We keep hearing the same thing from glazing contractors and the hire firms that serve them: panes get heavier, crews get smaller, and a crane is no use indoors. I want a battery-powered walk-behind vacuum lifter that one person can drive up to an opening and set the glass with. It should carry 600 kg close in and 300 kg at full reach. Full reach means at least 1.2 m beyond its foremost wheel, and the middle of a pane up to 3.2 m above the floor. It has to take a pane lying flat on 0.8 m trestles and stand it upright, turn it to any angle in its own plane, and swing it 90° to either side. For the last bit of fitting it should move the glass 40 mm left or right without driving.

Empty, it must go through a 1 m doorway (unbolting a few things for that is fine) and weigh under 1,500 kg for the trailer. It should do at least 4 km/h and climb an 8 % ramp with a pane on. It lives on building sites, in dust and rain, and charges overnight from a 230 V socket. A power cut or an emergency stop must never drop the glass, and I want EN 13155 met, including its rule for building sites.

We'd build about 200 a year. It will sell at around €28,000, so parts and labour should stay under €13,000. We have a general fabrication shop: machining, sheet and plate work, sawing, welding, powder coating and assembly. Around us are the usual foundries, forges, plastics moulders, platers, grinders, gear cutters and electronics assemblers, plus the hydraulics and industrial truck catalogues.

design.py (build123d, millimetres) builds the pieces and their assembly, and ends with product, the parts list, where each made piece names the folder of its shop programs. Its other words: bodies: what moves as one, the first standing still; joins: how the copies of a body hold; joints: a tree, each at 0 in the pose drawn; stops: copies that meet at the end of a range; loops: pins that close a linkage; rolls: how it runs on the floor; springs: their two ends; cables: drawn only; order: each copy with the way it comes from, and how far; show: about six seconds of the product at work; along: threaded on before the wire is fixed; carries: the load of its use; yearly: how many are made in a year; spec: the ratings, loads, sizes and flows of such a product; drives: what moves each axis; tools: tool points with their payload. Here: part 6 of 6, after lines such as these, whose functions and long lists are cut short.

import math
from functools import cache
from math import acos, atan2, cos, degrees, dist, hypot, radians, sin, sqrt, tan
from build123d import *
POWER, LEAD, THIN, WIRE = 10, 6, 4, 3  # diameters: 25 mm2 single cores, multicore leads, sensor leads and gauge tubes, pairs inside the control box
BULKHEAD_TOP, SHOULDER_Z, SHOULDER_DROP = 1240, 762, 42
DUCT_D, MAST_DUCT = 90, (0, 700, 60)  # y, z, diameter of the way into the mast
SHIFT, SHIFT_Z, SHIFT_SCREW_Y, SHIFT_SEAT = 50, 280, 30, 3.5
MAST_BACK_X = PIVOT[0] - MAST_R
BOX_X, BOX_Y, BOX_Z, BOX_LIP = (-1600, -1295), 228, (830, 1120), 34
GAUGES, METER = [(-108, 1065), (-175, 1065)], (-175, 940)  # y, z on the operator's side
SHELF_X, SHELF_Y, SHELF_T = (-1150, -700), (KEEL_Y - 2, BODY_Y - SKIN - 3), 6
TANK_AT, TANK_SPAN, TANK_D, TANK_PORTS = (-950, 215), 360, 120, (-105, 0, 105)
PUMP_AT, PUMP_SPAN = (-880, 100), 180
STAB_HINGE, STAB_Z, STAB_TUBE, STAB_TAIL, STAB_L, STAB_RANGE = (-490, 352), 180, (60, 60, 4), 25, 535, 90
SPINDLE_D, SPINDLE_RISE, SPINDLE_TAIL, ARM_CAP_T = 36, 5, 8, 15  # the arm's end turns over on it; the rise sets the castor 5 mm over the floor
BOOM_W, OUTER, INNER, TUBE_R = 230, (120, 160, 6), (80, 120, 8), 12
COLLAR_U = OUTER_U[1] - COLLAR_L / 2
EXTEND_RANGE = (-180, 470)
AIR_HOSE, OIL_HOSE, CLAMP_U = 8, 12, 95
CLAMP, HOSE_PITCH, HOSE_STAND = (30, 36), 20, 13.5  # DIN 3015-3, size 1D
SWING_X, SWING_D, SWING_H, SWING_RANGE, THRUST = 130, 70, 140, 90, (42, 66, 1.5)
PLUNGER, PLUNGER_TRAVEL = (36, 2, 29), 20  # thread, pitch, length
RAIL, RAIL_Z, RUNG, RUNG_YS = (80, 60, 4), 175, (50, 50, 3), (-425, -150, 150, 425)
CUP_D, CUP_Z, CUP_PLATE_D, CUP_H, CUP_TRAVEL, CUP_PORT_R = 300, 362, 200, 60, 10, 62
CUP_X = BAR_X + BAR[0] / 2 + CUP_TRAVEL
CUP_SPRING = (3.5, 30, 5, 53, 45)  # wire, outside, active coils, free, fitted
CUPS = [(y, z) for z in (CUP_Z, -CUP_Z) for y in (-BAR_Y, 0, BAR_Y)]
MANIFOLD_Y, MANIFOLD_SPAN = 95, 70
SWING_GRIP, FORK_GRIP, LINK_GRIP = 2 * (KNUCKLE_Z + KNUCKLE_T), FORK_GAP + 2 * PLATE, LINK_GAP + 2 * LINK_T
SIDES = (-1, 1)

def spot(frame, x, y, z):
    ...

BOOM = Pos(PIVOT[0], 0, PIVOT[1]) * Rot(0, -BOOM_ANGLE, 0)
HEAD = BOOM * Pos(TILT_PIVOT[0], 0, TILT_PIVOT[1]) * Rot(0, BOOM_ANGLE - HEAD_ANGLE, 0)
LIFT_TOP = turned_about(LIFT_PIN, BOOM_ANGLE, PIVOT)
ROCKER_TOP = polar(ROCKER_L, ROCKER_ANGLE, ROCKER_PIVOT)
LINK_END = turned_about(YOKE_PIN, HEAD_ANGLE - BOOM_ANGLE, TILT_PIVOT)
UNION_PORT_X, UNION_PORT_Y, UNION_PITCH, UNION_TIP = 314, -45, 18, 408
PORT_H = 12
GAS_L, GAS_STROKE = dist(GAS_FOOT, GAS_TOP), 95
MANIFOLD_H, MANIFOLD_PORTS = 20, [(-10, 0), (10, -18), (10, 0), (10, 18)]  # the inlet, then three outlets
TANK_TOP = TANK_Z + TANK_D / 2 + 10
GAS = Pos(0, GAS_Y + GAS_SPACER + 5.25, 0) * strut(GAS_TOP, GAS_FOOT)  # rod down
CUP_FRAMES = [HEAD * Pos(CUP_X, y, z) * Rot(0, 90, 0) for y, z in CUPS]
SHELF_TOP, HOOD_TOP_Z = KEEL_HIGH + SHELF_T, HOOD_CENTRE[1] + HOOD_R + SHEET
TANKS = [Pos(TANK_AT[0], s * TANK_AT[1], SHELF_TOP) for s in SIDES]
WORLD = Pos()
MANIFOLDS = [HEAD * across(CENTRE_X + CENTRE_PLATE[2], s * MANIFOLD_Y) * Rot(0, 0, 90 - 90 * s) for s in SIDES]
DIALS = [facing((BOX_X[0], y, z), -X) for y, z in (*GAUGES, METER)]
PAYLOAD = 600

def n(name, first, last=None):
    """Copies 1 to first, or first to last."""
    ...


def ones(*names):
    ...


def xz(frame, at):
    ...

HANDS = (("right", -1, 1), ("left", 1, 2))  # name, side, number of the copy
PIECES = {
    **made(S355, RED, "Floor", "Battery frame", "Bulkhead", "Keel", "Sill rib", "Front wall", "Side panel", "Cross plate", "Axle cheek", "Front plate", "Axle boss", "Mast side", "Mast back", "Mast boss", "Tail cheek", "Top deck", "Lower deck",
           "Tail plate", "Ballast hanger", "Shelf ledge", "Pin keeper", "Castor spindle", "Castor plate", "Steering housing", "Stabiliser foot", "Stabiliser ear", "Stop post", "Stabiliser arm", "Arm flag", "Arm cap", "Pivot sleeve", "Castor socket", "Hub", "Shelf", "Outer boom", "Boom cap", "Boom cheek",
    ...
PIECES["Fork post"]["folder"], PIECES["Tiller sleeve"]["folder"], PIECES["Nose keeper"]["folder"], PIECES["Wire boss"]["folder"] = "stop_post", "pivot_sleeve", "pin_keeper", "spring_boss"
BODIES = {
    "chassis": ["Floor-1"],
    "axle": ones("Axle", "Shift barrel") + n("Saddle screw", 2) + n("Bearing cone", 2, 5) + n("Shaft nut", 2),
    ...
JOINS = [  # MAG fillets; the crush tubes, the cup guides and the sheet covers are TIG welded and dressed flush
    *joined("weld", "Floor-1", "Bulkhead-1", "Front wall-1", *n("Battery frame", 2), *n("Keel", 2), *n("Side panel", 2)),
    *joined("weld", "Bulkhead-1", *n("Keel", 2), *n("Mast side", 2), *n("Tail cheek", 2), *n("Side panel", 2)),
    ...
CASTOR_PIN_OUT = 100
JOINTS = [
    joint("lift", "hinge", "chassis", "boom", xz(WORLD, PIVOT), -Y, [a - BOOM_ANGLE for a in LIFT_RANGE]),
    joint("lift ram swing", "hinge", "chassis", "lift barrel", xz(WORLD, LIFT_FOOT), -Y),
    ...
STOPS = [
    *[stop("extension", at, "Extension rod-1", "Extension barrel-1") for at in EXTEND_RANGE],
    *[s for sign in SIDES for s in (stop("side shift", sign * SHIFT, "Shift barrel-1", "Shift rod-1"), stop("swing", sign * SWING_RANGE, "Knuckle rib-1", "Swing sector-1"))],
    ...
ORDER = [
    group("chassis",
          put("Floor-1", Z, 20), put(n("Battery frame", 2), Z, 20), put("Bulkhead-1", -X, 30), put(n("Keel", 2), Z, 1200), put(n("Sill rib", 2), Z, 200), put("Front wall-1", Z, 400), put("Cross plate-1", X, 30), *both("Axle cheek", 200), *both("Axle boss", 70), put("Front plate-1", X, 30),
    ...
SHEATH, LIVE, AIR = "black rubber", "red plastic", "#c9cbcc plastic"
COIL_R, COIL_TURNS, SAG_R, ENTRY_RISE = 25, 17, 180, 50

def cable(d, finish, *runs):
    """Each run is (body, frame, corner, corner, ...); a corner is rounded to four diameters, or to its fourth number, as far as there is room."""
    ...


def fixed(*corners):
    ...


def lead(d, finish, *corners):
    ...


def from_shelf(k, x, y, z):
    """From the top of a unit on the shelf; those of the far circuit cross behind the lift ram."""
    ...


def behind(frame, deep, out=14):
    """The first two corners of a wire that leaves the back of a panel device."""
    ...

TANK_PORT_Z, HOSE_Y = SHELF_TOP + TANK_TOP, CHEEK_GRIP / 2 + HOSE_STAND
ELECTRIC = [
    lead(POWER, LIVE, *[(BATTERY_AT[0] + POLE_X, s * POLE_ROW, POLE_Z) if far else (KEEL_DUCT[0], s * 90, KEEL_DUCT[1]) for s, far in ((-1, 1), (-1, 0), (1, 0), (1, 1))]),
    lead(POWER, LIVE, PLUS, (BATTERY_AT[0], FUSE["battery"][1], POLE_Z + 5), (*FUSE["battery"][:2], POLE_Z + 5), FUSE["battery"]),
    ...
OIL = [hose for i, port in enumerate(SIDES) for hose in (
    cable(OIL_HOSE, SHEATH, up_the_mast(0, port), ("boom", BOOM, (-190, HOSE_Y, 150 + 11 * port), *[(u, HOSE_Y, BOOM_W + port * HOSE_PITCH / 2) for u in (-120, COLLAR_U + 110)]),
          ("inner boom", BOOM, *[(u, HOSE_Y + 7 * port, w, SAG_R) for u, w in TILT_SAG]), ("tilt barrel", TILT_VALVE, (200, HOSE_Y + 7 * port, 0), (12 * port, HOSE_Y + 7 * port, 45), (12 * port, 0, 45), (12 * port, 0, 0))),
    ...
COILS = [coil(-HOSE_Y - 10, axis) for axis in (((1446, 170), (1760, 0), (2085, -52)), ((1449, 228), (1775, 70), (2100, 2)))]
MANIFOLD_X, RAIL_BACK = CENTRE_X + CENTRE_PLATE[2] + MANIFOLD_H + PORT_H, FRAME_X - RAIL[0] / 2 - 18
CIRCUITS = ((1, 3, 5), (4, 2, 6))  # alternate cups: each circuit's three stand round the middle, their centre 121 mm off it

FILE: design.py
def to_cup(s, port, cup):
    """From an outlet of the manifold on the side s, over a rung, and behind the rails to the cup's nipple."""
    start, (y, z) = spot(HEAD.inverse() * MANIFOLDS[s > 0], *MANIFOLD_PORTS[port], MANIFOLD_H + PORT_H), CUPS[cup - 1]
    gap, nipple = (RUNG_YS[2] + 75) * (1 if y > 0 or (y == 0 and s > 0) else -1), y + CUP_PORT_R
    front, row = MANIFOLD_X + 42, z / CUP_Z
    return cable(AIR_HOSE, AIR, ("frame", HEAD, tuple(start), (front, start.Y, start.Z), (front, gap, row * 45 + start.Z), (RAIL_BACK - 10, gap, row * 70), (RAIL_BACK - 10, nipple, row * (RAIL_Z + 75))),
                 (f"cup {cup}", HEAD, (CUP_X - 75, nipple, z), (CUP_X - 22, nipple, z)))


VACUUM = [hose for i, s in enumerate(SIDES) for hose in (
    lead(AIR_HOSE, AIR, *[(x, s * y, z) for x, y, z in ((PUMP_AT[0] - 45, PUMP_AT[1], SHELF_TOP + 126), (PUMP_AT[0] - 45, PUMP_AT[1], TANK_PORT_Z + 85),
                                                        (TANK_AT[0] + TANK_PORTS[2], TANK_AT[1], TANK_PORT_Z + 85), (TANK_AT[0] + TANK_PORTS[2], TANK_AT[1], TANK_PORT_Z + 50))]),
    lead(THIN, AIR, *from_shelf(15 + i, TANK_AT[0] + TANK_PORTS[0] - 45, s * TANK_AT[1], TANK_PORT_Z + 40), (BOX_X[0] + 70, -200, GAUGES[i][1] - 40), *behind(DIALS[i], 30, 22)[::-1]),
    cable(AIR_HOSE, AIR, fixed((TANK_AT[0] + TANK_PORTS[0] - 55, s * TANK_AT[1], TANK_PORT_Z + 25), (SHELF_X[0] - 10, s * TANK_AT[1], TANK_PORT_Z + 25), (SHELF_X[0] - 30, s * 12, MAST_DUCT[1]),
                               (MAST_BACK_X + 30, s * 12, MAST_DUCT[1]), *[(MAST_BACK_X + x, -26 + s * 6, BULKHEAD_TOP + 35, SAG_R) for x in (35, -60)]),
          ("boom", BOOM, (-190 - 8 * s, -HOSE_Y, 30, SAG_R), (-205 - 8 * s, -HOSE_Y, 165, SAG_R), (-50, -HOSE_Y, BOOM_W + s * HOSE_PITCH / 2, SAG_R),
           (COLLAR_U + 75, -HOSE_Y, BOOM_W + s * HOSE_PITCH / 2), *COILS[i][:2 * COIL_TURNS]),
          ("inner boom", BOOM, *COILS[i][2 * COIL_TURNS:-1]), ("yoke", HEAD, (70, -165, -110 + 25 * s)),
          ("knuckle", HEAD, (SWING_X + 60, -95, s * UNION_PITCH / 2), (UNION_PORT_X, -88, s * UNION_PITCH / 2), (UNION_PORT_X, UNION_PORT_Y, s * UNION_PITCH / 2))),
    cable(AIR_HOSE, AIR, ("frame", HEAD, (UNION_TIP, s * UNION_PITCH / 2, 0), (MANIFOLD_X + 28, s * UNION_PITCH / 2, 0), *[(x, s * (MANIFOLD_Y + MANIFOLD_PORTS[0][0]), 0) for x in (MANIFOLD_X + 28, MANIFOLD_X)])),
    *[to_cup(s, port, cup) for port, cup in enumerate(CIRCUITS[i], 1)])]


def each_hand(moves):
    return {f"{hand} {name}": to for hand, _, _ in HANDS for name, to in moves.items()}


product = {
    "name": "Walk-behind vacuum glazing robot, 600 kg",
    "yearly": 200,
    "pieces": PIECES,
    "bodies": BODIES,
    "joins": JOINS,
    "joints": JOINTS,
    "stops": STOPS,
    "loops": [{"between": ["lift rod", "boom"], "at": list(xz(WORLD, LIFT_TOP)), "axis": [0, 1, 0]},
              {"between": ["link", "yoke"], "at": list(xz(BOOM, LINK_END)), "axis": [0, 1, 0]},
              {"between": ["tilt rod", "rocker"], "at": list(xz(BOOM, ROCKER_TOP)), "axis": [0, 1, 0]},
              {"between": ["gas rod", "steering"], "at": list(spot(GAS, GAS_L, 0, 0)), "axis": [0, 1, 0]}],
    "springs": [{"copy": f"Cup spring-{k}", "from": ["frame", list(spot(p, 0, 0, -CUP_SPRING[4]))], "to": [f"cup {k}", list(p.position)]} for k, p in enumerate(CUP_FRAMES, 1)],

    "rolls": {"along": [1, 0, 0], "wheels": [["right wheel", "Tyre-1"], ["left wheel", "Tyre-2"], ["travel", "Drive wheel-1"]]},
    # The rams' figures are for the side that carries the load, at 160 bar (peak: the relief valve's 180) and at the shortest lever of their range; the hand valve meters 6 l/min.
    # No controller limits lift or tilt: their rams' own ends stop them, within 2 degrees of the range. A ram's "brake" is its counterbalance valve, or the shift's closed spool
    "drives": [{"joint": "lift", "by": ones("Lift barrel", "Lift rod"), "rated": 25000, "peak": 28000, "speed": 3, "brake": True},
               {"joint": "extension", "by": ones("Extension barrel", "Extension rod"), "rated": 34000, "peak": 38000, "speed": 30, "brake": True},
               {"joint": "tilt", "by": ones("Tilt barrel", "Tilt rod"), "rated": 4050, "peak": 4550, "speed": 8, "brake": True},
               {"joint": "side shift", "by": ones("Shift rod", "Shift barrel"), "rated": 12000, "peak": 13500, "speed": 15, "brake": True},
               # Laden, it runs all day on floors up to 2 % and takes an 8 % ramp for half a minute, with the boom in and the load uphill: the rear wheel then needs a friction of 0.33.
               {"joint": "travel", "by": ones("Drive unit", "Drive wheel"), "rated": 110, "peak": 330, "speed": 560, "brake": True}],
    # 600 kg with the boom in and 300 kg with it out, the stabilisers down. At the alarm's -65 kPa, six cups hold an upright 600 kg pane 2.1 times over, and one circuit 1.06 times (1.04 with the frame turned).
    # Where each circuit alone must hold twice the load (EN 13155, building sites), that is 310 kg; a heavier pane needs safety slings there.
    # Swung edgewise, the cups' faces lie 400 mm from the middle: with the side shift a pane of up to 450 kg passes outside the front tyre, down to the stabiliser's hinge.
    "tools": [{"on": "Centre plate-1", "at": list(spot(HEAD, CUP_X + CUP_H, 0, 0)), "payload_kg": PAYLOAD}],
    # Supply rails, drivers and inputs: see the list above ELECTRIC.
    "cables": ELECTRIC + OIL + VACUUM,
    "order": ORDER,
    "show": [{"move": each_hand({"drop pin": FORK_GRIP + 10, "castor pin": CASTOR_PIN_OUT}), "seconds": 0.2},
             {"move": each_hand({"stabiliser": STAB_RANGE}), "seconds": 0.5},
             {"move": each_hand({"drop pin": 0, "castor turn": 180}), "seconds": 0.5},
             {"move": each_hand({"castor pin": 2 * SPINDLE_RISE}), "seconds": 0.2},
             {"move": {"roll": 400, "lift": -22, "tilt": 17, "extension": EXTEND_RANGE[0]}, "seconds": 1.3},
             {"move": {"roll": 0, "lift": 25, "tilt": -30, "extension": 100}, "seconds": 1.3},
             {"move": {"swing lock": PLUNGER_TRAVEL, "rotation lock": PLUNGER_TRAVEL}, "seconds": 0.2},
             {"move": {"rotation": 90, "swing": 45, "steering": 30, "tiller": 35}, "seconds": 1.1},
             {"move": {"swing lock": 0, "rotation lock": 0}, "seconds": 0.2},
             {"move": {"extension": EXTEND_RANGE[1], "side shift": SHIFT, "steering": 0, "tiller": 0}, "seconds": 1}],
    "carries": [{"on": n("Cup plate", 6), "newtons": round(PAYLOAD * 9.81)}],
    "spec": {"grams": 1350000, "volts": 24,
             "flows": [{"of": "air", "bar": 0.75, "bore": 5, "in": list(spot(p, TANK_PORTS[0] - 52, 0, TANK_TOP + 25)), "out": list(spot(p, TANK_PORTS[2], 0, TANK_TOP + 47))} for p in TANKS]},
}
